Subject: Unmanned patrol boats, four a year

We watch a long stretch of open coast, and crews tire on ten-hour patrols. We want an unmanned patrol boat of the 13 m class that carries a camera, a radar and radios on a mast, steered by radio or following a set route. We will take four a year.

Loaded with 800 kg of payload it must make 35 knots and cover 250 nautical miles on its own diesel. The payload comes in cases up to 600 x 600 mm on plan, and we load them from above. If an engine fails at sea, the boat must still get home. If the radio link is lost, or someone alongside presses a stop button on either side, the propulsion must stop driving.

The camera must see all round, and from 15 degrees below the horizon to 80 above. Our electronics run on 24 V and fit 19 inch racks. What stands on the mast must be sealed to IP66. The boat needs the lights and horn that the collision regulations ask at this length.

We move the boats by road. The limits are 14.5 m long and 3.5 m wide, and 3 m high once anything that has to come off is off. The trailer carries the boat on its keel, so whatever drives it must lift at least 150 mm above the keel line. Our quay crane lifts 8 t, and it must be able to take the boat fuelled and loaded.

We can pay about 700,000 dollars a boat, equipped. The builder will be a metal fabricator's yard with a small machine shop. It has no large moulds, and its paint booth takes nothing over 6 m.

---

## What sets the size

**Power.** At the crane's limit of 8 t, with a drag of a fifth of the weight (assumed), 35 knots (18 m/s) takes 15.7 kN x 18 = 283 kW. At a propulsive efficiency of 0.6 that is 471 kW. Two 275 kW engines give 550.

**Slamming.** I assume 60 kPa on the bottom, 10 kPa on the sides, 5 kPa on deck, and 4 g on everything carried.

**Fuel.** Full power burns 550 kW x 0.21 kg/kWh / 0.84 = 138 l/h. At 35 knots, 250 miles takes 985 litres.

## Hull and drive: the options

| Choice | For | Against |
|---|---|---|
| Moulded laminate hull | Free curves | Large hull and deck moulds, shared by four boats a year |
| **Welded aluminium hull** | No mould; suits the yard | Each plate can bend only one way |
| One 550 kW engine | Simple | One fault leaves the boat adrift |
| Two fixed shafts | Engines further forward | 450 mm off centre the bottom is 191 mm up; a 400 mm propeller with 60 mm of tip room hangs 269 mm below the keel for good |
| **Two sterndrives** | Legs lift; steering included | Weight aft, joints in the sea |

The price decides the hull: plate needs no tooling. It also decides the drives, which are bought complete.

## A bottom that survives slamming

The deadrise is 23 degrees and the bottom plate 8 mm. Between bulkheads 1 and 3, webs stand at most 350 mm apart: 0.5 x 0.06 x (345/8)² = 56 MPa, against about 65 for 5052 beside a weld. A 6 mm plate would see 99.

Further aft, lengthwise ribs and stringers divide the bottom. A rib of 80 x 10 mm carries a strip 311 mm wide over 595 mm: 18.7 N/mm x 595² / 12 / 10,667 mm³ = 52 MPa, without help from the plate.

Five bulkheads part the hull. The payload sole is 12 mm thick, under a 740 mm square hatch, and the frame below that hatch is open at the top so that cases pass.

## Drives, tanks and breathing

Each engine turns its propeller through 1.65:1: 691 Nm x 1.65 = 1,140 Nm at 2,303 rpm. On the 28.6 mm circle inside the propeller's spline that is 248 MPa in shear, or 430 equivalent. 17-4PH yields at 725; 316, at 205, would fail. At 640 mm of pitch and 20% slip, the boat runs 38 knots.

Transom (12 mm) and drive seat (40 mm) make the 52 mm that the drive clamps.

Two tanks hold about 1,100 usable litres. Four baffles in each check the surge. The exhaust climbs to 1,340 mm above the keel and then falls to the transom, so the sea can't easily run back.

## What each axis needs and gets

| Axis | Needs | Gets |
|---|---|---|
| Steering, ±30° | 1.8 kNm a leg (estimate) | 8.4 kN pull x 0.247 m = 2.1 kNm at full lock |
| Trim, -5 to 45° | 9.2 kN thrust x 0.55 m = 5.1 kNm | Two rams, 2 x 19.9 kN x 0.158 m = 6.3 kNm at the shortest lever |
| Trim tabs, 0 to 15° | To be measured at speed | 700 Nm |
| Engine hatches, 0 to 70° | 26 kg x 0.48 m = 122 Nm | 200 Nm |
| Camera pan and tilt | 5 kg, 10 mm off balance = 0.5 Nm | 8 Nm |
| Radar | Own motor | 1 Nm |

Steering pins turn in ball joints rated 50 kN, against 10.6 kN of push. A tie bar keeps the legs parallel. Check valves hold the trim against the greater thrust at low speed.

## A mast that comes off

A welded mast would stand about 6 m above the skegs. This one bolts to a 12 mm seat on the deckhouse roof, and its cables part at a connector panel in the roof, inside that seat. Two 60 x 8 mm tubes carry lamps, aerials and fixed cameras. The camera turret pans on two ball bearings, wired through a slip ring; pins stop its tilt 5 degrees beyond the working range of -20 to +90.

## Pieces and how they are made

| Pieces | Material | Process, and what it asks |
|---|---|---|
| Bottom and chines 8 mm; sides 5 mm | 5052-H32 | Laser cut flat, then rolled: single curvature |
| Decks 5 mm, transom 12 mm, tower 4 mm | 5052-H32 | Laser cut: flat facets |
| Bulkheads, frames, floors 5 mm; stringers 6 mm | 5052-H32 | Laser cut; slots with 0.4 mm of play a side locate them |
| Bulkhead stiffeners | 6061-T6 angle | Sawn |
| Engine beds, pipes, mast legs | 6063-T6 | Sawn or bent |
| Tanks, 5 mm | 5052-H32 | Laser cut, folded, welded |
| Trim tabs and hinges | 316 | Laser cut, folded; acetal shims keep them off the aluminium |
| Turret frame | 6061-T6 | Turned and milled |
| Turret covers | PA12 | Powder printed: no mould for four sets |
| Turret gear wheels | Brass | Hobbed |

Plates over 6 m are sprayed with the hull in the shed. Engines, drives, rams, pumps, radar, cameras and rack units are bought.

## Power, signals and stopping

Each engine has its own starting battery and a 2,000 W converter that charges the 24 V bank. Power and signals run in trays along both sides, through sealed transits. Fuel lines and starter cables have glands of their own.

Stop buttons on both sides and the fire bottle's switch open one hardwired loop. It drops both engines and the drive contactor, and springs then shut fuel valves and air dampers. A lost link commands idle and neutral; a watchdog stops the engines if the helm controller fails.

## Order of building, and service

1. Plate the bottom on the keel; fit stringers, webs and tanks.
2. Close sides and deck, and paint.
3. Fit pumps, batteries, rack and cables through the hatches.
4. Bolt on the transom units, lower and align the engines, then hang the legs.
5. Add the mast, built on the bench.

An engine lifts out through its own hatch, 1,330 x 810 mm in the clear. The tanks can't come out without cutting the deck; a 200 mm manhole opens only the fourth of each tank's five bays, and the baffles' 100 mm holes lead on to the others.

## Check against the brief

| Target | Verdict |
|---|---|
| 35 knots loaded | To be tested; 38 expected |
| 250 nautical miles | 279 by calculation; to be tested |
| 800 kg payload, 600 mm cases | Met for one stack of 600 mm cases, which is all that the sole has room for: 740 mm opening; sole at 36 MPa under 4 g with all 800 kg in one case |
| Home on one engine | Not yet shown; expected at 7 knots, which the helm controller holds by itself once an engine fails: 125 miles out, the other engine's own tank has (1,100 - 493) / 2 = 304 litres left, and at a quarter of the drag above and half the efficiency (both assumed) the way home takes 493 / 2 = 247, or 296 if the engine burns a fifth more per kWh at so light a load. At the full drag the 304 litres would last only 125 x 304 / 247 / 4 = 38 miles; 304 against 296 is thin on assumed figures, so speed and range to be tested before release, and a cross-feed from the idle engine's tank, not in the model yet, added if they fall short |
| Stop on lost link or button | Lost link and stop loop: designed in; to be tested. Buttons: missed for someone alongside, who would have to lean over the gap, as they sit on the deckhouse's back, 0.8 m inboard of the rub rails. They must move out to the upper sides, well above the rails, where no hand is caught between the hulls; their place there, guards against knocks from a quay and the way of their cables have yet to be worked out |
| Camera view | Missed in part: pan is endless and tilt -20 to +90°, but aft each mast leg hides about 6 degrees, and radar and satellite terminal hide some of the view above and below the horizon; ahead, the foredeck hides all that is lower than about 13 degrees (1,847 mm down in 7,800); a fixed camera looks astern. Is that enough for the buyer, or must the turret change places with the aerials at the top of the mast, where its shake, and the radio reach that they lose, would have to be worked out? |
| 24 V, 19 inch rack | Met for the five units fitted, 9 rack units high; no room is left for more, so the buyer must say whether theirs need it |
| IP66 on the mast | To be tested |
| Lights and horn | Masthead, side and stern lights, one all-round lamp and horn fitted; arcs to be tested. Missed: from 12 m the rules also ask for two all-round red lights, one above the other, for a boat not under command; the mast must get them |
| 14.5 x 3.5 m | Met: about 13.5 x 3.11 m with the drives raised |
| 3 m high | Met: 2.73 m, mast off and drives down |
| Drives 150 mm above the keel | Met: 206 mm at full trim |
| 8 t on the crane | 6.5 t estimated (4.7 dry, 1.0 fuel, 0.8 payload); to be weighed. The pull on the four 3.2 t lifting eyes, with slanting slings and uneven shares, must be worked out |
| 700,000 dollars | Not costed; quotes and yard hours to be added up before release; mould-free plate and bought drives serve it |

Trade-offs, and what they leave open:

- One steering ram can't hold both legs at full lock and full speed (3.6 kNm), so on one pump the boat must slow down. With nobody aboard, the helm controller does this by itself as soon as a pump fails, to 20 knots at first: if the moment falls with the square of the speed (assumed), the legs then ask 3.6 x (20/35)² = 1.2 kNm of the ram's 2.1. Trials must confirm that speed.
- Full trim with full lock bends the drive joint by 52 degrees, close to its limit. The engine controllers must hold neutral there; the highest trim for driving is still to be set with the drive's maker.
- The sea scoops reach down to keel level 90 mm off centre, so the trailer's supports must miss them; a question for the buyer.
- Ahead of bulkhead 1 the shell has no floors. Its deadrise is about 70 degrees there, which softens slamming, but the plate's stress remains to be calculated, and floors added if it is too high.
- One converter falls 50 W short when a steering pump runs on top of the standing 1,300 W; the batteries make it up.
- The slots between bulkhead 4 and the stringers may need dressing at fit-up.

## Before release

The stop buttons hold up the boat's release until they can be reached from alongside, the two red lights until the mast has them, and the lifting eyes and bow plates until their loads are worked out. So do the speed limits on one pump and on one engine, which are settings of the helm controller, until they have been tried at sea. The turret's place waits for the buyer's answer. The model that follows has neither the buttons on the upper sides, nor the two red lights, nor the turret at the top of the mast.

design.py (build123d, millimetres) builds the pieces and their assembly, and ends with product, the parts list, where each made piece names the folder of its shop programs. Its other words: bodies: what moves as one, the first standing still; joins: how the copies of a body hold; joints: a tree, each at 0 in the pose drawn; loops: pins that close a linkage; couples: gears, screws, belts and cables; cables: drawn only; order: each copy with the way it comes from, and how far; show: about six seconds of the product at work; bends: pressed aside as the other moves; yearly: how many are made in a year; spec: the ratings, loads, sizes and flows of such a product; drives: what moves each axis; tools: tool points with their payload; balances: it walks, flies, swims or balances. Part 1 of 7:

FILE: design.py
"""A 13 m unmanned patrol boat: welded aluminium hull, twin diesel sterndrives, sensor mast.
x runs aft from the bow, y to starboard, z up from the keel; AFLOAT lifts it all until the skegs stand on z = 0."""

import math
from functools import cache

from build123d import *


# ---------------------------------------------------------------- hull and deck
LIFT = 250  # the keel stands this far above the skegs
DEADRISE, FLARE, TUMBLEHOME, RAKE = 23, 12, 22, 13
TRANSOM_X = 12200  # at the keel
BOTTOM_T, SHELL_T, TRANSOM_T, KEEL_T, FRAME_T, STRINGER_T, TOWER_T, SHELF_T = 8, 5, 12, 10, 5, 6, 4, 12
CHINE_Z, CHINE_LIP, KEEL_DEPTH, SCARF_X = 510, 10, 100, 3000
BOTTOM_ROLL_X, BOTTOM_RULING, BOTTOM_BANDS = 3790, 20, ((1550, 12.5), (1060, 29.5), (3300, 12.5))
CHINE_ROLL_X, CHINE_BANDS = 7900, ((26000, 8.7),)
SIDE_ROLL, SIDE_BANDS = (7300, -1310, 520), ((12000, 13.6), (30000, 5.25))
UPPER_ROLL, UPPER_TAPER, UPPER_BANDS = (7200, -1575, 1400), 0.045, ((13600, 14), (19900, 7.6))
RULING_LEAN = -0.25  # of the roll lines in the side plates
FOREDECK_Z, FOREDECK_FALL = 2120, 0.35
ROOF_Z, ROOF_X, RAMP_SLOPE, BACK_SLOPE = 2440, (8290, 8590), 12.8, 50
AFT_DECK_END, AFT_DECK_FALL, STERN_SLOPE = (12180, 0, 1656), 5, 50
PLINTH_CORNER, PLINTH_FRONT_SLOPE, PLINTH_SIDE_SLOPE, PLINTH_SPREAD = (7050, -450, ROOF_Z), 30, 50, 5
SPRAY_RAILS = (((2750, 565), (6000, 315)), ((2300, 375), (5000, 195)))  # x and z of the nose, and of the start of the level run
SPRAY_W, SPRAY_T = 55, 5  # each rail is a closed triangle: a sole, and a wall from its edge up to the bottom
SPRAY_WALLS = ((5800, 11400, 13.5), (5000, 10900, 13))  # x from which a wall is rolled in toward the nose, radius and angle
RUB_H, RUB_T = 60, 32
BOW_EYE, BOW_EYE_R, BOW_EYE_D = (630, 1200), 45, 36
INTAKE_SLOTS = (((7930, 2227), (8475, 2181), (8425, 2096), (7925, 2130)), ((7895, 1936), (8400, 1943), (8450, 1862), (7890, 1838)))  # x and z
DRAIN = ((7080, 2080), (7245, 2085), (7180, 1960), (7130, 1958))
OUTLETS, OUTLET_D = ((5925, 1212), (8300, 1088)), 40  # bilge outlets, x and z
BOW_OUTLET = (3400, 1380)  # of the fore hold's pump, to starboard
LOUVRES, LOUVRE_D = ((8800, -440), (8690, 0), (8880, 440)), 150  # x and y on the deckhouse's back: engine room out, battery bay out and in
DECK_PANEL_X, DECK_PANEL_Y = 8920, {"Reset button": [-700], "Main switch": [-120, 700], "Shore socket": [120]}  # the second key switch works the engine hatches

# ---------------------------------------------------------------- structure and hatches
BULKHEADS = (1700, 3700, 5100, 7350, 10300)
FRAMES = (2600, 4400, 6200, 8550, 9250, 11400)
FLOORS, AFT_FLOORS = (2000, 2300, 2875, 3150, 3425, 4050, 4750, 5650, 6775), (7950, 8930, 9775)  # the bow's panels span 350 at most, and the ribs under the tanks 600
WEB, FLOOR_WEB, SOLE_Z, LIMBER_D, KEEL_LIMBER_D, PAYLOAD_Y = 130, 170, 470, 40, 90, 440
ENGINE_FLOORS, SUMP_DIP = (10850, 11830), ((132, 310), (192, SOLE_Z))  # the ribs under the engines span 550 at most; half width and z of the webs' dip under each sump
FLAT, WEB_R = (50, 5), 20  # face flats on the inner edge of the frames and the dips; radius of that edge's corners
FRAME_GAPS = {FRAMES[1]: 400, FRAMES[5]: 1000}  # half width by which a frame's top is open under hatches
BILGE_KNEE, SUCTION_WAY = ((790, SOLE_Z), (880, 600)), (120, 240)  # y and z of the webs' edge outboard of the tanks; diameter and z of their hose holes
DRIVE_Y, BED_SPAN = 450, 572
STRINGER_Y = (DRIVE_Y - BED_SPAN / 2, DRIVE_Y + BED_SPAN / 2)
STRINGER_START = (BULKHEADS[1], BULKHEADS[2])
BOTTOM_RIB, SIDE_RIB, DECK_RIB, ROOF_BEAM, KNEE_DEPTH = (80, 10), (80, 6), (60, 6), (100, 10), 90  # depth and thickness
RIB_Y, BOTTOM_RIB_START, DECK_RIB_START = (450, 900), BULKHEADS[2], BULKHEADS[:2]
SIDE_RIBS = ((0, 1750, 3.8), (BULKHEADS[1], 1130, 2.8), (FRAMES[2], 1865, 3.5))  # x and z of the start, and the fall aft; the first starts on the stem, and the last lies on the upper side
INTAKE_POST_X = 7820
TRUNK_Y, TRUNK_Z, TRUNK_D = 950, 1150, 150  # transits for cables and hoses, on both sides
AIR_Y, AIR_Z, AIR_D, DUCT_WALL = 750, 1550, 274, 7  # combustion air ducts: 260 bore, 1.9 cm2 a kW
BLOWER_Y, BLOWER_Z, BLOWER_D, DUCT_FLANGE = -440, 1600, 154, (28, 12)
FUEL_WAY_Y, FUEL_WAY_Z, BOW_WAY = (400, 460), 1280, (-500, 1250)  # feed and return pass the engine room's bulkhead apart from the cables
STARTER_WAY_Y, STARTER_WAY_Z, BATTERY_CABLE_D = (395, 340), 860, 17  # plus and minus, 95 mm2, go straight from each start battery to its engine
FOREPEAK_PORT_Z, FOREPEAK_SWITCH, DRAIN_PLUG = 1450, (45, 520), (30, 55)
HATCH_X, HATCH, HATCH_R, HATCH_RIM, COAMING_T, GASKET_T, LID_T = (3150, 4400, 5650, 9780), 740, 80, 40, 15, 3, 5
SEAL_W, SEAL_T, HATCH_BOLT_OUT, LID_GRIP = 8, 4, 26, 25  # a screwed lid squeezes its seal by a quarter, to GASKET_T, and overhangs by a finger's grip
DOG_X, DOG, DOG_RAMP, DOG_BORE, DOG_BOSS, DOG_STUD = (10900, 11900), (300, 50, 12), 6, 12.5, 60, 50
ENGINE_HATCH_X, ENGINE_HATCH_Y, ENGINE_HATCH, STIFFENER = 11370, 580, (1340, 820), (1300, 50)
STIFFENER_Y = (-330, -125, 125, 330)
UPSTAND, HATCH_LIP, ENGINE_SEAL_T, ENGINE_SQUEEZE = (20, 25), (5, 28), 15, 4  # the engine hatch's seal lies on an upstand, under the lid's lip, and takes up the bow of both weldments
ENGINE_LID_Z = SHELF_T + UPSTAND[1] + ENGINE_SEAL_T - ENGINE_SQUEEZE
HATCH_HINGE, HATCH_HINGE_X, HATCH_RAM_X, HATCH_RAM = (-482, ENGINE_LID_Z + 13), (-450, 450), -600, ((-320, -830), (-20, ENGINE_LID_Z - SHELF_T))  # y and z in the hatch's own frame
BUTT_BOLTS, PAD_BOLTS = [(-35, -40), (35, -40)], [(0, -30), (0, 30)]

# ---------------------------------------------------------------- mast
TOWER_FOOT_Z = ROOF_Z + 2 * SHELF_T + GASKET_T
WAIST_Z, WING_Z, WING_TOP_Z, CROWN_Z = 2990, 3390, 3515, 3670
TOWER_NOSE_X, TOWER_SWEEP, TOWER_BOW_LEAN = (7145, 7335), 48, (15, 5)  # at the foot and at the waist
TOWER_Y, TOWER_SIDE_LEAN, TOWER_BACK_X, TOWER_BACK_LEAN, TOWER_RIM = 395, 5.5, 8350, 5, 40
WING_NOSE_X, WING_SHOULDER, WING_SWEEP, WING_Y, WING_END_X, WING_BEVEL = 7370, (7670, -330), 35, 1000, 8950, 30
CROWN_NOSE_X, CROWN_Y, CROWN_BACK_X, CROWN_LEAN = 7560, 220, 8105, 14
TURRET_X, MAST_WAY_D, TURRET_FLANGE, CROWN_WAY_D = 7900, 220, 260, 130
CONNECTOR_X, CONNECTOR_WAY, SOCKET_PITCH = 7960, (240, 170), 34  # the mast's cables part at a panel in the roof
HORN, HORN_D = (235, 3235), 60  # y and z on the tower's back
PANEL, PANEL_CORNER = (410, 305, 25), 50
LIGHT_WEDGE, LIGHT_HOLE_D = (65, 26, 20.5), 26  # diameter, thickness in the middle and bore of the pads that set side and stern lights level
STRAP_W, STRAP_T = 75, 3
WING_RIB_Y, WING_RIB_X, WING_RIB_WAY = 305, (7850, 8850), (8130, 8330)  # over the tower's sides
HAND_HOLE_D, HAND_HOLE_Z = 250, (3235, 2700)  # inspection ports in the tower's back
LEG_D, LEG_WALL, LEG_Y, LEG_FOOT_X, LEG_X, LEG_LEAN, LEG_R, LEG_STUB, LEG_TOP_Z = 60, 8, 130, 8310, 8920, 36, 240, 90, 5060
FOOT_X, FOOT_W, GUSSET_Z = (-75, 215), 440, 3900  # the foot reaches aft, under a gusset for each leg
MAST_T, FOOT_T, YARD_T, RADAR_SHELF_Z, RUNG_Z = 10, 20, 15, 4215, 4770
RADAR_X, RADAR_D, RADAR_H, RADAR_BOLTS = 8380, 560, 315, (230, 140)
AERIAL_X, AERIAL_Z, AERIAL_TOP_Z = 8755, 5295, 5840
YARD_Z, YARD_Y = 4400, 740
SATCOM, SATCOM_SIZE, SATCOM_Z = (8445, -520), (470, 120), 3680
GPS, PUCK = (8700, 800), (8265, 380)
CAMERA_X, CAMERA_SIZE, LAMP_X = (8785, 9075), (180, 130, 100), 9075  # fixed cameras, ahead and astern
GUARD_D, GUARD_R, GUARD_H = 20, 65, 180
POST_X, POST_D, POST_WALL, POST_H, POST_TILT, TERMINAL = 11575, 120, 4, 540, 6, (760, 400, 50)

CLEAT = (4235, 900)
EYE_X, EYE_Y = (BULKHEADS[2], BULKHEADS[4]), (950, 950)  # lifting eyes, in the planes of two bulkheads; each pair hangs from one end of a fore-and-aft spreader beam, clear of the mast

# ---------------------------------------------------------------- machinery
CRANK_Z, GIMBAL_OUT, SEAT_T = 540, 160, 40  # the gimbal's centre lies aft of the transom; seat and transom make the drive's 52 mm
GIMBAL_X = TRANSOM_X + CRANK_Z * math.tan(math.radians(RAKE)) + GIMBAL_OUT
KEYHOLE, KEYHOLE_UP = (420, 250, 60), 115
DRIVE_BOLTS = [(up, across) for up in (-170, -10, 150, 310) for across in (-150, 150)]
STEER, TRIM, TAB_DOWN, HATCH_OPEN, CAMERA_TILT = 30, (-5, 45), 15, 70, (-20, 90)
UPRIGHT_X, PROP_DROP, PROP_X, PROP_D, PROP_PITCH, DRIVE_RATIO = 270, 550, 490, 400, 640, 1.65
TILLER_R, TIE_R, TILLER_Z, STEER_RAM, STEER_PIN_D, TIE_BAR_D = 300, 360, 260, 640, 18, 25
TRIM_FOOT, TRIM_HEAD, TRIM_Y = (40, -180), (520, -170), 185  # x and z of the trim rams' pins, from the gimbal
TAB_Y, TAB, TAB_T, TAB_R, TAB_FLANGE, TAB_PIN_UP, TAB_NOSE, TAB_RAM = 1020, (320, 340), 6, 12, 72, 52, 22, (230, 400)
HINGE_UP, HINGE_OUT, HINGE_W, HINGE_T, HINGE_R, HINGE_BOLTS = 68, 36, 60, 8, 15, [(x, y) for x in (-17, 17) for y in (-132, 132)]
PAD_T, SHIM_T = 20, 1  # tapped pads are welded on the unbroken transom, and shims part stainless steel from aluminium
CLEVIS, CLEVIS_WALL, CLEVIS_PIN_Z, CLEVIS_BOLTS, PIN_D, PIN_PLAY = (110, 44, 52), 6, 34, [(-34, 0), (34, 0)], 12, 0.3
EXHAUST, EXHAUST_D, EXHAUST_TUBE, RISER_Z = (DRIVE_Y, 1040), 100, (3, 220), 1340  # from the riser's crown the exhaust falls aft, square to the transom
ANODE, ANODE_SIZE, ANODE_BOLTS = (75, 300), (200, 100, 36), [(-120, 0), (120, 0)]
ENGINE_X, ENGINE_L, BED, MOUNT_H, MOUNT_X, MOUNT_BOLTS = 12050, 1130, (10950, 12050, 90, 20), 85, (-980, -170), [(-70, -22), (70, 22)]
MOUNT_TOP, JACK_D, JACK_FOOT, MOUNT_SLIDE = 64, 30, 36, 5  # each mount has a jack screw for 10 up or down, and slots for 5 each way
TANK_X, TANK, TANK_T, TANK_R, BEARER_X, BEARER, TIE_Y = 7400, (1800, 640, 560), 5, 14, (7700, 8850), (120, 1720, 20), (-810, 0, 810)
BAFFLE_X, TANK_FOOT = (-540, -180, 180, 540), (100, 60, 8)  # length, legs and wall of the angles that keep a tank from sliding
BATTERY_X, BATTERY, BATTERY_Y, BATTERY_TIE_Y = 9680, (520, 240, 220), (-430, -150, 150, 430), (-290, 290)  # each start battery stands outboard, ahead of its engine, and the house bank between them
BATTERY_R, LINER_W = 12, 6  # a rubber liner in each pocket takes up the 2 by which the cases differ
SHELF_Z = SOLE_Z + SHELF_T
BATTERY_SHELF_X, WELL = 9310, (300, 300)  # the shelf runs aft to the bulkhead, where an open well lets a hand down to pump and strainer
BULKHEAD_ANGLE, BULKHEADS_FACING_AFT = (80, 40, 5), 3  # upright stiffeners, toe on the plate and flange inboard; the first three bulkheads have them on the after face
BULKHEAD_STIFFENERS = (  # length, and for each pair of that length: the bulkhead, y of the web and z of the foot
    (1300, [(0, 185, 795), (1, STRINGER_Y[1], 765), (4, STRINGER_Y[0], SHELF_Z), (4, 590, SHELF_Z), (4, 1100, SHELF_Z)]),
    (1600, [(1, STRINGER_Y[0], SHELF_Z), (2, STRINGER_Y[0], SOLE_Z), (2, STRINGER_Y[1], SOLE_Z), (3, STRINGER_Y[1], 540), (3, 1100, 540)]),
    (1950, [(3, STRINGER_Y[0], SOLE_Z), (3, RIB_Y[0], SOLE_Z)]))
BILGE_PUMP_X, BILGE_PAD, BILGE_BOLTS = (4950, 5500, 10110, 11750), 180, [(-60, 0), (60, 0)]
SUMP_X = (5070, 7290, 10240, 12120, 3610)  # each pump draws from the vee, at the after end of its compartment
SEACOCK_X, SEACOCK_Y, SEACOCK_D, SOUNDER, SOUNDER_D = (10790, 10940), 90, 48, (10770, 590), 52  # the scoops lie beside the keel, which stays wet on the plane
RACK_X, RACK, RACK_T, RACK_R, ISOLATOR_H, RACK_FEET = 6700, (560, 600, 540), 3, 10, 70, (400, 400)
FILLER, FILLER_D, STOP_BUTTON = (9200, 1000), 50, (8800, 700)
# units on the shelves: x, y and the holes of the base
STEER_PUMP, TRIM_PUMP, FUEL_FILTER = (10520, 650, [(-110, 0), (110, 0)]), (10520, 450, [(-110, 0), (110, 0)]), (10520, 250, [(-85, 0), (85, 0)])
FIRE_BOTTLE, INERTIAL_UNIT = (10520, 0, [(-110, 0), (110, 0)]), (6050, 0, [(-70, 0), (70, 0)])
BREAKER_BOX, CONVERTER = (9930, -690, [(-230, 0), (230, 0)]), (9915, 690, [(-130, 0), (130, 0)])
STANDBY_BOX, LINK_BOX = (9515, -690, [(-130, 0), (130, 0)]), (9465, 690, [(-130, 0), (130, 0)])  # two distribution boxes: for the always-live rail, and between the start batteries
CONVERTER_PITCH, BREAKER_CASE, SMALL_CASE = 300, (180, 380), (160, 260)  # width and height

# ---------------------------------------------------------------- camera turret
TURRET_D, TILT_Z, COVER_T, BASE_D, BASE_H, BASE_FLOOR, BASE_BORE = 290, 287, 3, 260, 62, 46, 244
HEAD_R, HEAD_Y, HEAD_T, FACE_X, YOKE_SILL, WINDOWS = 140, 72, 3.5, -122, 144, ((36, 44), (-28, 56))  # z and diameter of the day and the thermal window
MODULE, WHEEL_TEETH, PINION_TEETH, TOOTH_W, BACKLASH, WHEEL_BORE, WHEEL_BOLT_D = 1.5, 90, 18, 10, 0.08, 40, 70
FLOOR_Z, WALL_T, HUB_D, HUB_TOP, CHEEK_Y, CHEEK_W, SIDE_R, BENCH_X, BENCH_H = 64, 12, 62, 108, 90, 90, 114, -30, 200
SHAFT_D, WAY_D, PAN_BEARING, TILT_BEARING, MOTOR_D, MOTOR_SHAFT_D = 25, 13, (47, 12, 32), (37, 7, 28.8), 36, 8  # 6005 and 6805: outside, width, inner ring
MOTOR_SEAT_D, MESH_SET = 36.6, 0.18  # each servo slides in its seat, and is clamped where the mesh has 0.03 of play left
DOWEL, DOWEL_DEPTH, STOP_PIN, STOP_R, TILT_OVERRUN = (4, 16), 10, (8, 36), 70, 5  # two pins in the head meet the starboard cheek just past the tilt's range
DOWEL_SLOT = (5, 4.04)  # length and width: each side plate is located by the bench's lower dowel, and only clocked by the upper one, in this slot
CORD, GROOVE, RIM_GAP, RIM_SCREW_IN = 2, (1.2, 4, 1.3), 0.2, 7  # an O-ring, squeezed by a quarter, seals each rim: its groove's edges from the dry side, and depth; the screws lie on the wet side

# ---------------------------------------------------------------- lofting of plates
GAP, SLOT = 0.02, 0.4  # root gap of a welded edge; play in a slot
LAND = 10  # flat between two rolled bands


def sin(a):
    return math.sin(math.radians(a))


def cos(a):
    return math.cos(math.radians(a))


def tan(a):
    return math.tan(math.radians(a))


class Skin:
    """The outer face of a plate: flat, then rolled inward in bands (radius, angle) about lines along ruling.
    A place on it is s (along the middle of the plate, round the roll), w (along the roll lines) and a depth."""

    def __init__(self, origin, normal, thick, onward=(1, 0, 0), ruling=None, bands=()):
        self.origin, self.inward, self.thick, self.bands = Vector(origin), -Vector(normal).normalized(), thick, bands
        along = self.inward.cross(Vector(ruling)) if ruling else Vector(onward)
        along = (along - self.inward * along.dot(self.inward)).normalized()
        self.along = along * math.copysign(1, along.dot(Vector(onward)))
        self.plane = Plane(self.origin, self.along, self.inward)
        self.frame = [tuple(v) for v in (self.origin, self.along, self.plane.y_dir, self.inward)]
        self.runs = [(0, 0, 0, 0, 0)]  # s, a, b, heading, radius at the start of each flat or band
        s = a = b = turn = 0
        for radius, angle in bands:
            self.runs.append((s, a, b, turn, radius))
            a, b = a + radius * (sin(turn + angle) - sin(turn)), b + radius * (cos(turn) - cos(turn + angle))
            s, turn = s + math.radians(angle) * (radius - thick / 2), turn + angle
            self.runs.append((s, a, b, turn, 0))
            s, a, b = s + LAND, a + LAND * cos(turn), b + LAND * sin(turn)

    def profile(self, s, depth=0):
        s0, a, b, turn, radius = next((r for r in self.runs[::-1] if s >= r[0]), self.runs[0])
        if not radius:
            return a + (s - s0) * cos(turn) - depth * sin(turn), b + (s - s0) * sin(turn) + depth * cos(turn)
        now = turn + math.degrees((s - s0) / (radius - self.thick / 2))
        return a - radius * sin(turn) + (radius - depth) * sin(now), b + radius * cos(turn) - (radius - depth) * cos(now)

    def at(self, s, w, depth=0):
        a, b = self.profile(s, depth)
        return tuple(o + a * x + w * y + b * z for o, x, y, z in zip(*self.frame))

    def find(self, point):
        """s, w and depth of a point."""
        a, w, b = (sum((p - o) * k for p, o, k in zip(point, self.frame[0], axis)) for axis in self.frame[1:])
        for s0, a0, b0, turn, radius in self.runs[::-1]:
            ahead, deep = (a - a0) * cos(turn) + (b - b0) * sin(turn), (b - b0) * cos(turn) - (a - a0) * sin(turn)
            if ahead >= 0 and radius:
                return s0 + math.atan2(ahead, radius - deep) * (radius - self.thick / 2), w, radius - math.hypot(ahead, radius - deep)
            if ahead >= 0:
                return s0 + ahead, w, deep
        return a, w, b

    def depth(self, point):
        return self.find(point)[2]

    def half_breadth(self, x, z, depth=0):
        return root(lambda y: self.depth((x, -y, z)) - depth, 800)

    def height(self, x, y=0, depth=0):
        return root(lambda z: self.depth((x, y, z)) - depth, 300)

    def seat(self, point, out=0):
        """The plane that lies on the outer face next to a point, z outward and x aft."""
        s, w, _ = self.find(point)
        normal = Vector(self.at(s, w, -1)) - Vector(self.at(s, w))
        return Plane(self.at(s, w, -out), Vector(1, 0, 0) - normal * normal.X, normal)

    def other_side(self):
        """Where the same flat plate lies on the other side of the boat."""
        across = lambda v: Vector(v.X, -v.Y, v.Z)
        return Plane(across(self.origin + self.inward * self.thick), across(self.along), -across(self.inward)).location * self.plane.location.inverse()


def root(function, x):
    for _ in range(40):
        y = function(x)
        if abs(y) < 1e-6:
            break
        x -= max(-400, min(400, y * 0.01 / (function(x + 0.01) - y)))
    return x


# What ends a plate. Each takes the outer and the inner corner of the edge, and is positive where there is plate.
def ridge(skin):
    """An outside corner, welded in the open vee."""
    return lambda outer, inner: skin.depth(inner) - skin.thick


def valley(skin):
    """An inside corner."""
    return lambda outer, inner: -skin.depth(outer)


def within(skin, by=0):
    """Butted against the other plate's inner face."""
    return lambda outer, inner: min(skin.depth(outer), skin.depth(inner)) - skin.thick - by


def flush(skin):
    """Run past the other plate's edge, to its outer face."""
    return lambda outer, inner: skin.depth(inner)


def upon(skin):
    """Standing on the other plate's outer face."""
    return lambda outer, inner: -max(skin.depth(outer), skin.depth(inner))


def reversed_limit(limit):
    return lambda outer, inner: -limit(outer, inner)


def over(axis, value):
    return lambda outer, inner: min(outer["xyz".index(axis)], inner["xyz".index(axis)]) - value


def under(axis, value):
    return lambda outer, inner: value - max(outer["xyz".index(axis)], inner["xyz".index(axis)])


def starboard(limit):
    return lambda outer, inner: limit((outer[0], -outer[1], outer[2]), (inner[0], -inner[1], inner[2]))


def arc_centre(a, m, b):
    """The centre of the arc through three points; None if they lie in line."""
    p, q = complex(*m) - complex(*a), complex(*b) - complex(*a)
    twice = 2 * (p.conjugate() * q).imag
    return complex(*a) - 1j * (abs(p) ** 2 * q - abs(q) ** 2 * p) / twice if abs(twice) > 0.06 * abs(q) else None


def spile(skin, near, limits):
    """The edges of a plate in the flat, one list of arcs (start, middle, end) for each limit.
    A point among the limits says roughly where the next corners lie."""

    def clear(limit, s, w):
        f = lambda s, w: limit(skin.at(s, w), skin.at(s, w, skin.thick))
        return f(s, w) / math.hypot(f(s + 0.5, w) - f(s - 0.5, w), f(s, w + 0.5) - f(s, w - 0.5)) - GAP

    def corner(one, two, s, w):
        for _ in range(80):
            f, g = clear(one, s, w), clear(two, s, w)
            if abs(f) + abs(g) < 1e-5:
                return s, w
            fs, fw, gs, gw = clear(one, s + 1, w) - f, clear(one, s, w + 1) - f, clear(two, s + 1, w) - g, clear(two, s, w + 1) - g
            ds, dw = (g * fw - f * gw) / (fs * gw - fw * gs), (f * gs - g * fs) / (fs * gw - fw * gs)
            step = min(1, 400 / math.hypot(ds, dw))
            s, w = s + ds * step, w + dw * step
        raise ValueError(f"two edges don't meet near {skin.at(s, w)}")

    def between(limit, a, b):
        spot = lambda k: ((a[0] + b[0]) / 2 - k * (b[1] - a[1]) / math.dist(a, b), (a[1] + b[1]) / 2 + k * (b[0] - a[0]) / math.dist(a, b))
        return spot(root(lambda k: clear(limit, *spot(k)), 0))

    def arcs(limit, a, b):
        m = between(limit, a, b)
        centre, tests = arc_centre(a, m, b), (between(limit, a, m), between(limit, m, b))
        if centre is None:
            fair = all(arc_centre(a, p, b) is None for p in tests)
        else:
            fair = all(abs(abs(complex(*p) - centre) - abs(complex(*a) - centre)) < 0.04 for p in tests)
        return [(a, m, b)] if fair or math.dist(a, b) < 60 else arcs(limit, a, m) + arcs(limit, m, b)

    sides = []
    for item in limits:
        if callable(item):
            sides.append((item, near))
        else:
            near = item
    corners = [corner(sides[k - 1][0], limit, *skin.find(spot)[:2]) for k, (limit, spot) in enumerate(sides)]
    return [arcs(limit, corners[k], corners[(k + 1) % len(sides)]) for k, (limit, _) in enumerate(sides)]


def bow_line(a, m, b):
    return Edge.make_line(a, b) if arc_centre(a, m, b) is None else Edge.make_three_point_arc(a, m, b)


def blank(skin, near, limits):
    """The face of a plate, as it is cut in the flat."""
    face = Face(Wire([bow_line(*arc) for side in spile(skin, near, limits) for arc in side]))
    return face if face.normal_at().Z > 0 else -face


def rolled(skin, face):
    """A flat face, rolled onto its skin. The edges stay square to the plate."""
    box, fence = face.bounding_box(), []
    marks = [box.min.X - 50, *(run[0] for run in skin.runs[1:] if box.min.X - 50 < run[0] < box.max.X + 50), box.max.X + 50]
    with BuildPart() as slab:
        with BuildSketch(Plane(skin.at(0, box.max.Y + 50), skin.along, -skin.plane.y_dir)):
            with BuildLine():
                for depth in (0, skin.thick):
                    for a, b in zip(marks, marks[1:]):
                        add(bow_line(*(skin.profile(s, depth) for s in (a, (a + b) / 2, b))))
                for s in (marks[0], marks[-1]):
                    Line(skin.profile(s), skin.profile(s, skin.thick))
            make_face()
        extrude(amount=box.size.Y + 100)
    for edge in face.edges():
        count = max(6, round(edge.length / 50))
        spots = [edge.position_at(k / count) for k in range(count + 1)]
        rails = [Edge.make_spline([skin.at(p.X, p.Y, depth) for p in spots], parameters=list(range(count + 1))) for depth in (-5, skin.thick + 5)]
        fence.append(Face.make_surface_from_curves(*rails))
    parts = Compound(list(slab.part.solid().split(Shell(fence), Keep.ALL))).solids()
    return min(parts, key=lambda part: abs(part.volume - face.area * skin.thick))


def plate(skin, near, limits):
    """A plate on its skin, cut to its limits."""
    face = blank(skin, near, limits)
    if skin.bands:
        return rolled(skin, face)
    with BuildPart() as part:
        with BuildSketch(skin.plane):
            add(face)
        extrude(amount=skin.thick)
    return part.part


def whole(skin, near, limits):
    """A flat plate that lies across the boat, from the limits of its port half."""
    half = skin.plane * blank(skin, near, [under("y", GAP), *limits])
    with BuildPart() as part:
        extrude(half, skin.thick, skin.inward)
        mirror(about=Plane.XZ)
    return part.part


def facet(point, bearing, lean, thick):
    """A wall through a point. bearing: the way it faces, 0 forward, 90 to port, 180 aft; lean: inward from upright."""
    return Skin(point, (-cos(bearing) * cos(lean), -sin(bearing) * cos(lean), sin(lean)), thick, (sin(bearing), -cos(bearing), 0))


def level(z, thick, up=1):
    return Skin((0, 0, z), (0, 0, up), thick)


# ---------------------------------------------------------------- features
CUT = Mode.SUBTRACT
SIDES = (-1, 1)  # port, starboard


def rod(d, start, end, mode=Mode.ADD, d_end=None):
    way = Vector(end) - Vector(start)
    seat = Plane(start, z_dir=way)
    add(Solid.make_cone(d / 2, d_end / 2, way.length, seat) if d_end else Solid.make_cylinder(d / 2, way.length, seat), mode=mode)


def block(x, y, z, r=0, about=Axis.Z, mode=Mode.ADD):
    """A block between two values of x, y and z, with its edges along one axis (or all: None) rounded."""
    box = Solid.make_box(x[1] - x[0], y[1] - y[0], z[1] - z[0], Plane((x[0], y[0], z[0])))
    add(box.fillet(r, box.edges().filter_by(about) if about else box.edges()) if r else box, mode=mode)


def turned(profile, place=Location(), mode=Mode.ADD):
    """A profile of (radius, z) points, revolved about z and then placed."""
    face = Face(Wire.make_polygon([(r, 0, z) for r, z in profile]))
    add(place * Solid.revolve(face, 360, Axis.Z), mode=mode)


def prism(plane, points, start, end, r=0, mode=Mode.ADD):
    face = Face(Wire.make_polygon(points))
    face = face.fillet_2d(r, face.vertices()) if r else face
    add(Solid.extrude(plane.offset(start) * face, plane.z_dir * (end - start)), mode=mode)


def drill(d, places, depth=30, above=0):
    """Holes that go down from each place."""
    for place in places:
        add(place * Solid.make_cylinder(d / 2, depth + above, Plane((0, 0, -depth))), mode=CUT)


def window(place, length, width, r, depth=30):
    prism(Plane(place), rectangle(length, width), -depth, depth, r, CUT)


def rectangle(length, width):
    return [(x * length / 2, y * width / 2) for x, y in ((-1, -1), (1, -1), (1, 1), (-1, 1))]


def spots(points, z=0, on=Location()):
    return [on * Pos(x, y, z) for x, y in points]


def circle(d, count, start=45):
    return [(d / 2 * cos(start + 360 * k / count), d / 2 * sin(start + 360 * k / count)) for k in range(count)]


def on_face(skin, x, y=None, z=None, out=0):
    """The place on a skin at x and one of y and z."""
    point = (x, y, skin.height(x, y)) if z is None else (x, -skin.half_breadth(x, z), z)
    return skin.seat(point, out).location


def both(place):
    """A place on the port side, and its like to starboard."""
    plane, across = Plane(place), lambda v: Vector(v.X, -v.Y, v.Z)
    return [place, Plane(across(plane.origin), across(plane.x_dir), across(plane.z_dir)).location]


def pair(skin):
    return [Location(), skin.other_side()]


ALONG_X, ALONG_Y, OVER = Rot(0, 90, 0), Rot(-90, 0, 0), Rot(180, 0, 0)  # where a piece's z points


# ---------------------------------------------------------------- the skins of hull and deck (port side)
FORWARD = (-1, 0, 0)
BOTTOM = Skin((BOTTOM_ROLL_X, 0, 0), (0, -sin(DEADRISE), -cos(DEADRISE)), BOTTOM_T, FORWARD,
              (cos(BOTTOM_RULING), -sin(BOTTOM_RULING) * cos(DEADRISE), sin(BOTTOM_RULING) * sin(DEADRISE)), BOTTOM_BANDS)
CHINE = Skin((CHINE_ROLL_X, 0, CHINE_Z), (0, 0, -1), BOTTOM_T, FORWARD, (0, 1, 0), CHINE_BANDS)
SIDE = Skin(SIDE_ROLL, (0, -cos(FLARE), -sin(FLARE)), SHELL_T, FORWARD, (RULING_LEAN, -tan(FLARE), 1), SIDE_BANDS)
UPPER = Skin(UPPER_ROLL, (UPPER_TAPER, -cos(TUMBLEHOME), sin(TUMBLEHOME)), SHELL_T, FORWARD, (RULING_LEAN, sin(TUMBLEHOME), cos(TUMBLEHOME)), UPPER_BANDS)
TRANSOM = facet((TRANSOM_X, 0, 0), 180, -RAKE, TRANSOM_T)
FOREDECK = facet((0, 0, FOREDECK_Z), 180, 90 - FOREDECK_FALL, SHELL_T)
RAMP = facet((ROOF_X[0], 0, ROOF_Z), 0, 90 - RAMP_SLOPE, SHELL_T)
ROOF = level(ROOF_Z, SHELL_T)
BACK = facet((ROOF_X[1], 0, ROOF_Z), 180, 90 - BACK_SLOPE, SHELL_T)
AFT_DECK = facet(AFT_DECK_END, 180, 90 - AFT_DECK_FALL, SHELL_T)
STERN = facet(AFT_DECK_END, 180, 90 - STERN_SLOPE, SHELL_T)
PLINTH_FRONT = facet(PLINTH_CORNER, 0, 90 - PLINTH_FRONT_SLOPE, SHELL_T)
PLINTH_SIDE = facet(PLINTH_CORNER, 90 - PLINTH_SPREAD, 90 - PLINTH_SIDE_SLOPE, SHELL_T)
KEEL = facet((0, -KEEL_T / 2, 0), 90, 0, KEEL_T)
AT_KEEL = under("y", -KEEL_T / 2)
STERN_CHINE, STEM_CHINE, STEM_HEAD = (12300, -1250, CHINE_Z), (600, 0, 1320), (100, 0, 1980)


def spray_skin(k):
    """A spray rail is level along the planing bottom, and rolled up toward its nose."""
    (nose_x, nose_z), (x, z) = SPRAY_RAILS[k]
    angle = 2 * math.degrees(math.atan2(nose_z - z, x - nose_x))
    return Skin((x, 0, z), (0, 0, -1), SPRAY_T, FORWARD, (0, 1, 0), (((x - nose_x) / sin(angle), angle * 0.7),))


def spray_corner(k):
    """The lower outer corner of a spray rail, at the transom."""
    z = SPRAY_RAILS[k][1][1]
    return Vector(TRANSOM_X + z * tan(RAKE) - SPRAY_T, -(z + SPRAY_T) / tan(DEADRISE) - SPRAY_W, z)


def spray_wall_skin(k):
    x, *band = SPRAY_WALLS[k]
    return Skin((x, *tuple(spray_corner(k))[1:]), (0, -1, 0), SPRAY_T, FORWARD, (0, 0, 1), (band,))


def on_transom(y, z):
    """x up the transom, z outward."""
    return TRANSOM.seat((TRANSOM_X + z * tan(RAKE), y, z)).location


def on_deck(x, y=0):
    return on_face(FOREDECK if x < PLINTH_CORNER[0] else BACK if x < 9000 else AFT_DECK if x < AFT_DECK_END[0] else STERN, x, y)


def on_bulkhead(k, y, z):
    """On its after face, z aft."""
    return Pos(BULKHEADS[k] + FRAME_T, y, z) * ALONG_X


def duct_bolts(d):
    return circle(d + 36, 4)


def hatch_bolts():
    inset, edge = HATCH / 2 - HATCH_R, HATCH / 2 + HATCH_BOLT_OUT
    return [point for k in (-inset, 0, inset) for side in SIDES for point in ((k, side * edge), (side * edge, k))]


def tab_hinge(side):
    """The foot of a trim tab's hinge: y along the transom's lower edge, z outward."""
    edge = Vector(tan(RAKE) * sin(DEADRISE), -cos(DEADRISE), sin(DEADRISE)).normalized()
    up = edge.cross(-TRANSOM.inward)
    up *= math.copysign(1, up.Z)
    return both(Plane(Vector(TRANSOM_X, 0, 0) + edge * (TAB_Y / -edge.Y) + up * HINGE_UP, up, -TRANSOM.inward).location)[side > 0]


HATCHES = [on_deck(x) for x in HATCH_X]
ENGINE_HATCHES = [hatch * Rot(0, 0, turn) for hatch, turn in zip(both(on_deck(ENGINE_HATCH_X, -ENGINE_HATCH_Y)), (0, 180))]  # y points inboard
DRIVE_SEATS = [on_transom(side * DRIVE_Y, CRANK_Z) for side in SIDES]
TAB_PADS = [tab_hinge(side) for side in SIDES]
ANCHOR_PADS = [pad * Pos(TAB_RAM[1], 0, 0) for pad in TAB_PADS]
ANODE_PADS = [on_transom(side * ANODE[0], ANODE[1]) for side in SIDES]
TAB_HINGES = [pad * Pos(0, 0, PAD_T + SHIM_T) for pad in TAB_PADS]
TAB_ANCHORS, ANODES = ([pad * Pos(0, 0, PAD_T) for pad in pads] for pads in (ANCHOR_PADS, ANODE_PADS))
GLANDS = [pad * Pos(90, 0, 0) for pad in ANCHOR_PADS]
DRAIN_PLUG_SEAT = on_transom(*DRAIN_PLUG)
EXHAUSTS = [on_transom(side * EXHAUST[0], EXHAUST[1]) for side in SIDES]
SEACOCKS = [both(on_face(BOTTOM, x, -SEACOCK_Y))[k] for k, x in enumerate(SEACOCK_X)]
SOUNDER_SEAT = on_face(BOTTOM, SOUNDER[0], -SOUNDER[1])
OUTLET_SEATS = [on_face(SIDE, x, z=z) for x, z in OUTLETS]
BOW_OUTLET_SEAT = both(on_face(SIDE, BOW_OUTLET[0], z=BOW_OUTLET[1]))[1]
FILLERS = both(on_deck(FILLER[0], -FILLER[1]))
STOP_BUTTONS = both(on_deck(STOP_BUTTON[0], -STOP_BUTTON[1]))
POST_SEAT = on_deck(POST_X)
DOG_SEATS = [on_deck(x) for x in DOG_X]
LOUVRE_SEATS = [on_deck(x, y) for x, y in LOUVRES]
DECK_PANEL = {name: [on_deck(DECK_PANEL_X, y) for y in ys] for name, ys in DECK_PANEL_Y.items()}
CONNECTOR_SEAT = Pos(CONNECTOR_X, 0, ROOF_Z)
DAMPERS, BLOWER = [on_bulkhead(4, side * AIR_Y, AIR_Z) for side in SIDES], on_bulkhead(4, BLOWER_Y, BLOWER_Z)
STARTER_GLANDS = [on_bulkhead(4, side * y, STARTER_WAY_Z) for side in SIDES for y in STARTER_WAY_Y]
BULKHEAD_GLANDS = [on_bulkhead(4, side * y, FUEL_WAY_Z) for side in SIDES for y in FUEL_WAY_Y] + STARTER_GLANDS + [on_bulkhead(1, *BOW_WAY)]
FOREPEAK_PORT, FOREPEAK_SWITCH_SEAT = on_bulkhead(0, 0, FOREPEAK_PORT_Z), on_bulkhead(0, *FOREPEAK_SWITCH)


def keel_edge(skin, deep=0):
    return lambda outer, inner: skin.depth(outer) - deep


KEEL_TOP = reversed_limit(keel_edge(BOTTOM, KEEL_DEPTH))


def make_keel_bar():
    with BuildPart() as part:
        add(plate(KEEL, (TRANSOM_X, 0, 0), [within(TRANSOM), keel_edge(BOTTOM), (SCARF_X, 0, 0), over("x", SCARF_X), KEEL_TOP]))
        for x in SUMP_X:  # both sides of the vee drain to one suction
            rod(30, *[(x, y, BOTTOM.height(x, -KEEL_T / 2, 24)) for y in (-KEEL_T, KEEL_T)], CUT)
    return part.part


def make_stem_bar():
    step_z = CHINE.height(STEM_CHINE[0]) - CHINE_LIP
    with BuildPart() as part:
        add(plate(KEEL, (SCARF_X, 0, 0), [under("x", SCARF_X), keel_edge(BOTTOM), STEM_CHINE, over("z", step_z), keel_edge(SIDE), STEM_HEAD, keel_edge(UPPER), within(FOREDECK), KEEL_TOP]))
        x, z, r = *BOW_EYE, BOW_EYE_R
        prism(Plane.XZ, [(x - 2 * r, z + 3.2 * r), (x - r, z - r), (x + 4 * r, z - 2 * r), (x + 2 * r, z + 3.2 * r)], -KEEL_T / 2, KEEL_T / 2, r / 2)
        rod(BOW_EYE_D, (BOW_EYE[0], -KEEL_T, BOW_EYE[1]), (BOW_EYE[0], KEEL_T, BOW_EYE[1]), CUT)
    return part.part


@cache
def bottom_plate():
    return plate(BOTTOM, STERN_CHINE, [flush(TRANSOM), AT_KEEL, STEM_CHINE, valley(CHINE)])


def make_port_bottom():
    with BuildPart() as part:
        add(bottom_plate())
        drill(SOUNDER_D + 1, [SOUNDER_SEAT], above=1)
        drill(SEACOCK_D + 1, SEACOCKS[:1], above=1)
    return part.part


def to_starboard(piece):
    with BuildPart() as part:
        mirror(piece, Plane.XZ)
    return part.part


def make_starboard_bottom():
    with BuildPart() as part:
        add(to_starboard(bottom_plate()))
        drill(SEACOCK_D + 1, SEACOCKS[1:], above=1)
    return part.part


@cache
def make_port_chine():
    return plate(CHINE, STERN_CHINE, [flush(TRANSOM), within(SIDE), STEM_CHINE, over("x", STEM_CHINE[0]), valley(BOTTOM)])


def make_starboard_chine():
    return to_starboard(make_port_chine())


@cache
def make_port_side():
    with BuildPart() as part:
        add(plate(SIDE, STERN_CHINE, [flush(TRANSOM), lambda outer, inner: CHINE.depth(outer) + CHINE_LIP, STEM_CHINE, AT_KEEL, STEM_HEAD, ridge(UPPER)]))
        drill(OUTLET_D + 1, OUTLET_SEATS, above=2)
    return part.part


def make_starboard_side():
    with BuildPart() as part:
        add(to_starboard(make_port_side()))
        drill(OUTLET_D + 1, [BOW_OUTLET_SEAT], above=2)
    return part.part


def on_upper(points):
    """Points given by x and z, in the flat of the upper side."""
    return [UPPER.find((x, -UPPER.half_breadth(x, z), z))[:2] for x, z in points]


@cache
def make_port_upper_side():
    with BuildPart() as part:
        add(plate(UPPER, (12300, -1300, 1300), [flush(STERN), ridge(TRANSOM), ridge(SIDE), STEM_HEAD, AT_KEEL, flush(FOREDECK), (8000, -1200, 2200),
                                                flush(RAMP), flush(ROOF), flush(BACK), flush(AFT_DECK)]))
        for opening in (*INTAKE_SLOTS, DRAIN):
            prism(UPPER.plane, on_upper(opening), -1, SHELL_T + 1, 12, CUT)
    return part.part


def make_starboard_upper_side():
    return to_starboard(make_port_upper_side())


def make_transom():
    with BuildPart() as part:
        add(whole(TRANSOM, STERN_CHINE, [within(BOTTOM), within(CHINE), within(SIDE), ridge(UPPER), ridge(STERN)]))
        for seat in DRIVE_SEATS:
            window(seat * Pos(KEYHOLE_UP, 0, 0), *KEYHOLE)
            drill(13.5, spots(DRIVE_BOLTS, on=seat))
        drill(EXHAUST_D + SLOT, EXHAUSTS)
        drill(25, [*GLANDS, DRAIN_PLUG_SEAT])
    return part.part


def make_tab_pad():
    return bar(HINGE_W + 10, TAB[1] - 30, PAD_T, HINGE_BOLTS, 8)


def make_anchor_pad():
    return bar(CLEVIS[0] + 10, CLEVIS[1] + 10, PAD_T, CLEVIS_BOLTS, 8)


def make_anode_pad():
    return bar(ANODE_SIZE[0] + 90, ANODE_SIZE[1] / 2, PAD_T, ANODE_BOLTS, 8)


def make_drive_seat():
    with BuildPart() as part:
        with BuildSketch():
            with Locations((70, 0)):
                RectangleRounded(600, 360, 40)
            with Locations((KEYHOLE_UP, 0)):
                RectangleRounded(*KEYHOLE, mode=CUT)
            with Locations(*DRIVE_BOLTS):
                Circle(13.5 / 2, mode=CUT)
        extrude(amount=SEAT_T)
    return part.part


def make_foredeck():
    with BuildPart() as part:
        add(whole(FOREDECK, STEM_HEAD, [within(UPPER), (6600, -900, 2080), valley(RAMP), valley(PLINTH_SIDE), valley(PLINTH_FRONT)]))
        for hatch in HATCHES[:3]:
            window(hatch, HATCH + 10, HATCH + 10, HATCH_R)
    return part.part


def make_ramp():
    return plate(RAMP, (7500, -900, 2250), [valley(FOREDECK), within(UPPER), ridge(ROOF), valley(PLINTH_SIDE)])


def make_plinth_front():
    return whole(PLINTH_FRONT, (6800, -400, 2250), [valley(FOREDECK), ridge(PLINTH_SIDE), ridge(ROOF)])


def make_plinth_side():
    return plate(PLINTH_SIDE, (7000, -600, 2250), [ridge(PLINTH_FRONT), valley(FOREDECK), valley(RAMP), under("x", ROOF_X[0] - 40), ridge(ROOF)])


def make_roof():
    with BuildPart() as part:
        add(whole(ROOF, (8000, -600, ROOF_Z), [ridge(PLINTH_FRONT), ridge(PLINTH_SIDE), ridge(RAMP), within(UPPER), ridge(BACK)]))
        window(CONNECTOR_SEAT, *CONNECTOR_WAY, 20)
    return part.part


def make_deckhouse_back():
    with BuildPart() as part:
        add(whole(BACK, (8800, -600, 2200), [ridge(ROOF), within(UPPER), valley(AFT_DECK)]))
        drill(22.5, STOP_BUTTONS)
        drill(LOUVRE_D + SLOT, LOUVRE_SEATS)
        for name, seats in DECK_PANEL.items():
            drill(FITTINGS[name][0] + 0.5, seats)
    return part.part

def make_aft_deck():
    with BuildPart() as part:
        add(whole(AFT_DECK, (10000, -600, 1800), [valley(BACK), within(UPPER), ridge(STERN)]))
        window(HATCHES[3], HATCH + 10, HATCH + 10, HATCH_R)
        for hatch in ENGINE_HATCHES:
            window(hatch, *ENGINE_HATCH, HATCH_R)
        drill(FILLER_D + 1, FILLERS)
        drill(40, [POST_SEAT])
    return part.part


def make_stern_plate():
    return whole(STERN, (12300, -600, 1400), [ridge(AFT_DECK), within(UPPER), ridge(TRANSOM)])


def spray_plate(k, skin, edge):
    """From the transom to the nose, where sole and wall run in to the bottom and the weld goes round them."""
    (nose_x, nose_z), corner = SPRAY_RAILS[k][0], spray_corner(k)
    return plate(skin, tuple(corner), [under("x", corner.X), upon(BOTTOM), (nose_x, -BOTTOM.half_breadth(nose_x, nose_z), nose_z), over("x", nose_x), edge])


@cache
def spray_rail(k):
    return spray_plate(k, spray_skin(k), flush(spray_wall_skin(k)))


@cache
def spray_wall(k):
    return spray_plate(k, spray_wall_skin(k), within(spray_skin(k)))


def make_port_upper_spray_rail():
    return spray_rail(0)


def make_port_lower_spray_rail():
    return spray_rail(1)


def make_starboard_upper_spray_rail():
    return to_starboard(spray_rail(0))


def make_starboard_lower_spray_rail():
    return to_starboard(spray_rail(1))


def make_port_upper_rail_wall():
    return spray_wall(0)


def make_port_lower_rail_wall():
    return spray_wall(1)


def make_starboard_upper_rail_wall():
    return to_starboard(spray_wall(0))


def make_starboard_lower_rail_wall():
    return to_starboard(spray_wall(1))


def make_rail_cap():
    """Shuts a spray rail's after end"""
    with BuildPart() as part:
        prism(Plane.YZ, [(0, 0), (SPRAY_W, 0), (SPRAY_W, SPRAY_T - GAP), (0, SPRAY_T - GAP + SPRAY_W * tan(DEADRISE))], -SPRAY_T / 2, SPRAY_T / 2)
    return part.part


def sheer_z(x):
    return root(lambda z: SIDE.half_breadth(x, z) - UPPER.half_breadth(x, z), 1700)


@cache
def make_port_rub_rail():
    """A D section that lies on the side plate, close under the sheer."""
    sections = []
    for k in range(61):
        x = 40 + k * 12400 / 60
        place = Plane(on_face(SIDE, x, z=sheer_z(x) - RUB_H / 2 - 3, out=0.15))
        point = lambda up, out: place.origin + place.y_dir * up + place.z_dir * out
        crown = [point(up * RUB_H / 2, out * RUB_T) for up, out in ((-1, 0), (-0.8, 0.75), (0, 1), (0.8, 0.75), (1, 0))]
        sections.append(Wire([Edge.make_spline(crown), Edge.make_line(crown[-1], crown[0])]))
    with BuildPart() as part:
        add(Solid.make_loft(sections))
    return part.part


def make_starboard_rub_rail():
    return to_starboard(make_port_rub_rail())


# ---------------------------------------------------------------- frames and stringers
SIDE_RIB_SKINS, SIDE_RIB_ENDS = (SIDE, SIDE, UPPER), (TRANSOM_X, TRANSOM_X, BULKHEADS[-1])


def lap_z(x, y):
    """Where the slots of a frame and a stringer meet."""
    return round((BOTTOM.height(x, -y, BOTTOM_T) + SOLE_Z) / 2) if x != FRAMES[-1] or y > DRIVE_Y else 200


def station(x):
    return facet((x, 0, 0), 0, 0, FRAME_T)


def bilge_edge(x):
    """y and z of a web's inner edge, from the sole to above the chine."""
    chine_z = CHINE.height(x)
    top = (SIDE.half_breadth(x, chine_z + WEB, WEB), chine_z + WEB)
    if x > BULKHEADS[2]:
        return [*BILGE_KNEE, top]
    z = max(SOLE_Z, chine_z - 2 * FLOOR_WEB)
    y = max(BOTTOM.half_breadth(x, z, FLOOR_WEB), PAYLOAD_Y + 20 if x > BULKHEADS[1] else 0)
    return [(y, z), (BOTTOM.half_breadth(x, chine_z, FLOOR_WEB), chine_z), top]


def decks_at(x):
    return [FOREDECK] if x < 6400 else [RAMP, PLINTH_SIDE, ROOF] if x < ROOF_X[0] else [ROOF] if x < ROOF_X[1] else [AFT_DECK]


def web_edge(x):
    """y and z of the whole inner edge of a frame or floor, to starboard and from below."""
    top, half = decks_at(x)[-1].height(x) - WEB, bilge_edge(x)
    return half + ([(SIDE.half_breadth(x, sheer_z(x), WEB), sheer_z(x)), (UPPER.half_breadth(x, top, WEB), top)] if x in FRAMES else [(half[-1][0], top)])


def dip_edge():
    return [(-y, z) for y, z in SUMP_DIP[::-1]] + list(SUMP_DIP)


def crosses(x, k):
    """Whether the web at a station is slotted over a stringer; the engine floors end on the inner one."""
    return x > STRINGER_START[k] and (k > 0 or x not in ENGINE_FLOORS)


def frame(x):
    """The whole section at a station, notched for keel and stringers; bulkheads stay shut, frames are opened to a ring, floors end above the chine."""
    chine_z, span = CHINE.height(x), (x - 1, x + FRAME_T + 1)
    above = [(x, -900, 1900), within(UPPER), *map(within, decks_at(x))] if x in BULKHEADS + FRAMES else [under("z", round(chine_z) + WEB + 40)]
    with BuildPart() as part:
        add(whole(station(x), (x, -300, chine_z), [(x, 0, 100), within(BOTTOM), (x, -600, chine_z), within(CHINE), within(SIDE), *above]))
        keel_top = max(BOTTOM.height(at, -KEEL_T / 2, KEEL_DEPTH) for at in span)
        block(span, (-KEEL_T / 2 - SLOT, KEEL_T / 2 + SLOT), (-50, keel_top + SLOT), mode=CUT)
        for k, y in enumerate(STRINGER_Y):
            for side in SIDES if crosses(x, k) else ():
                block(span, (side * y - STRINGER_T / 2 - SLOT, side * y + STRINGER_T / 2 + SLOT), (-50, lap_z(x, y) + SLOT), mode=CUT)
        for side in SIDES:
            for y, deck_start in zip(RIB_Y, DECK_RIB_START):
                slot = lambda thick: (side * y - thick / 2 - SLOT, side * y + thick / 2 + SLOT)
                if x > BOTTOM_RIB_START:
                    block(span, slot(BOTTOM_RIB[1]), (-50, BOTTOM.height(x, -y - BOTTOM_RIB[1] / 2, BOTTOM_T + BOTTOM_RIB[0]) + SLOT), mode=CUT)
                if deck_start < x < FRAMES[2]:
                    block(span, slot(DECK_RIB[1]), (FOREDECK.height(x, 0, SHELL_T + DECK_RIB[0]) - SLOT, ROOF_Z), mode=CUT)
            for k in (k for k, (start, *_) in enumerate(SIDE_RIBS) if start < x < SIDE_RIB_ENDS[k]):
                top, low = side_rib_skin(k).height(span[0]), side_rib_skin(k).height(span[1], 0, SIDE_RIB[1])
                inner = min(SIDE_RIB_SKINS[k].half_breadth(at, z, SHELL_T + SIDE_RIB[0]) for at in span for z in (top, low))
                block(span, sorted((side * (inner - 2 * SLOT), side * (inner + 2 * WEB))), (low - SLOT, top + SLOT), mode=CUT)
        if x == BULKHEADS[0]:  # vent, inspection port and level switch of the forepeak
            drill(12, [on_bulkhead(0, 0, FOREDECK.height(x) - 40)])
            drill(HAND_HOLE_D, [FOREPEAK_PORT])
            drill(20.5, [FOREPEAK_SWITCH_SEAT])
        if x == BULKHEADS[1]:
            drill(25, BULKHEAD_GLANDS[-1:])
        if x in BULKHEADS[2:]:
            drill(TRUNK_D, [Pos(x - 1, side * TRUNK_Y, TRUNK_Z) * Rot(0, -90, 0) for side in SIDES])
        if x == BULKHEADS[-1]:
            drill(25, BULKHEAD_GLANDS[:-1])
            for seat, d in zip((*DAMPERS, BLOWER), (AIR_D, AIR_D, BLOWER_D)):
                drill(d, [seat])
                drill(6.6, spots(duct_bolts(d), on=seat))
        if x not in BULKHEADS:
            half = web_edge(x)
            prism(Plane.YZ, half + [(-y, z) for y, z in half[::-1]], *span, WEB_R, CUT)
            rod(KEEL_LIMBER_D, *[(at, 0, BOTTOM.height(x, -KEEL_T / 2, BOTTOM_T)) for at in span], CUT)
            if x > BULKHEADS[2]:
                rod(SUCTION_WAY[0], *[(at, 0, SUCTION_WAY[1]) for at in span], CUT)
        if x in FRAME_GAPS:
            block(span, (-FRAME_GAPS[x], FRAME_GAPS[x]), (1000, 3000), mode=CUT)
        for side in SIDES if x > BULKHEADS[-1] else ():
            dip = [(side * DRIVE_Y + y, z) for y, z in dip_edge()]
            prism(Plane.YZ, [(dip[0][0], SOLE_Z + WEB), *dip, (dip[-1][0], SOLE_Z + WEB)], *span, WEB_R, CUT)
    return part.part


def make_bulkhead_1():
    return frame(BULKHEADS[0])


def make_bulkhead_2():
    return frame(BULKHEADS[1])


def make_bulkhead_3():
    return frame(BULKHEADS[2])


def make_bulkhead_4():
    return frame(BULKHEADS[3])


def make_bulkhead_5():
    return frame(BULKHEADS[4])


def make_frame_1():
    return frame(FRAMES[0])


def make_frame_2():
    return frame(FRAMES[1])


def make_frame_3():
    return frame(FRAMES[2])


def make_frame_4():
    return frame(FRAMES[3])


def make_frame_5():
    return frame(FRAMES[4])


def make_frame_6():
    return frame(FRAMES[5])


def make_floor_1():
    return frame(FLOORS[0])


def make_floor_2():
    return frame(FLOORS[1])


def make_floor_3():
    return frame(FLOORS[2])


def make_floor_4():
    return frame(FLOORS[3])


def make_floor_5():
    return frame(FLOORS[4])


def make_floor_6():
    return frame(FLOORS[5])


def make_floor_7():
    return frame(FLOORS[6])


def make_floor_8():
    return frame(FLOORS[7])


def make_floor_9():
    return frame(FLOORS[8])


def make_aft_floor():
    """The same at each station of the straight run."""
    return frame(AFT_FLOORS[0])


def make_engine_floor():
    """From an inner stringer out to the side, under an engine; the vee stays free for seacocks and pump."""
    with BuildPart() as part:
        add(frame(ENGINE_FLOORS[0]))
        split(bisect_by=Plane.XZ.offset(STRINGER_Y[0] + STRINGER_T / 2 + GAP))
    return part.part


FLAT_R = WEB_R - FLAT[1] / 2
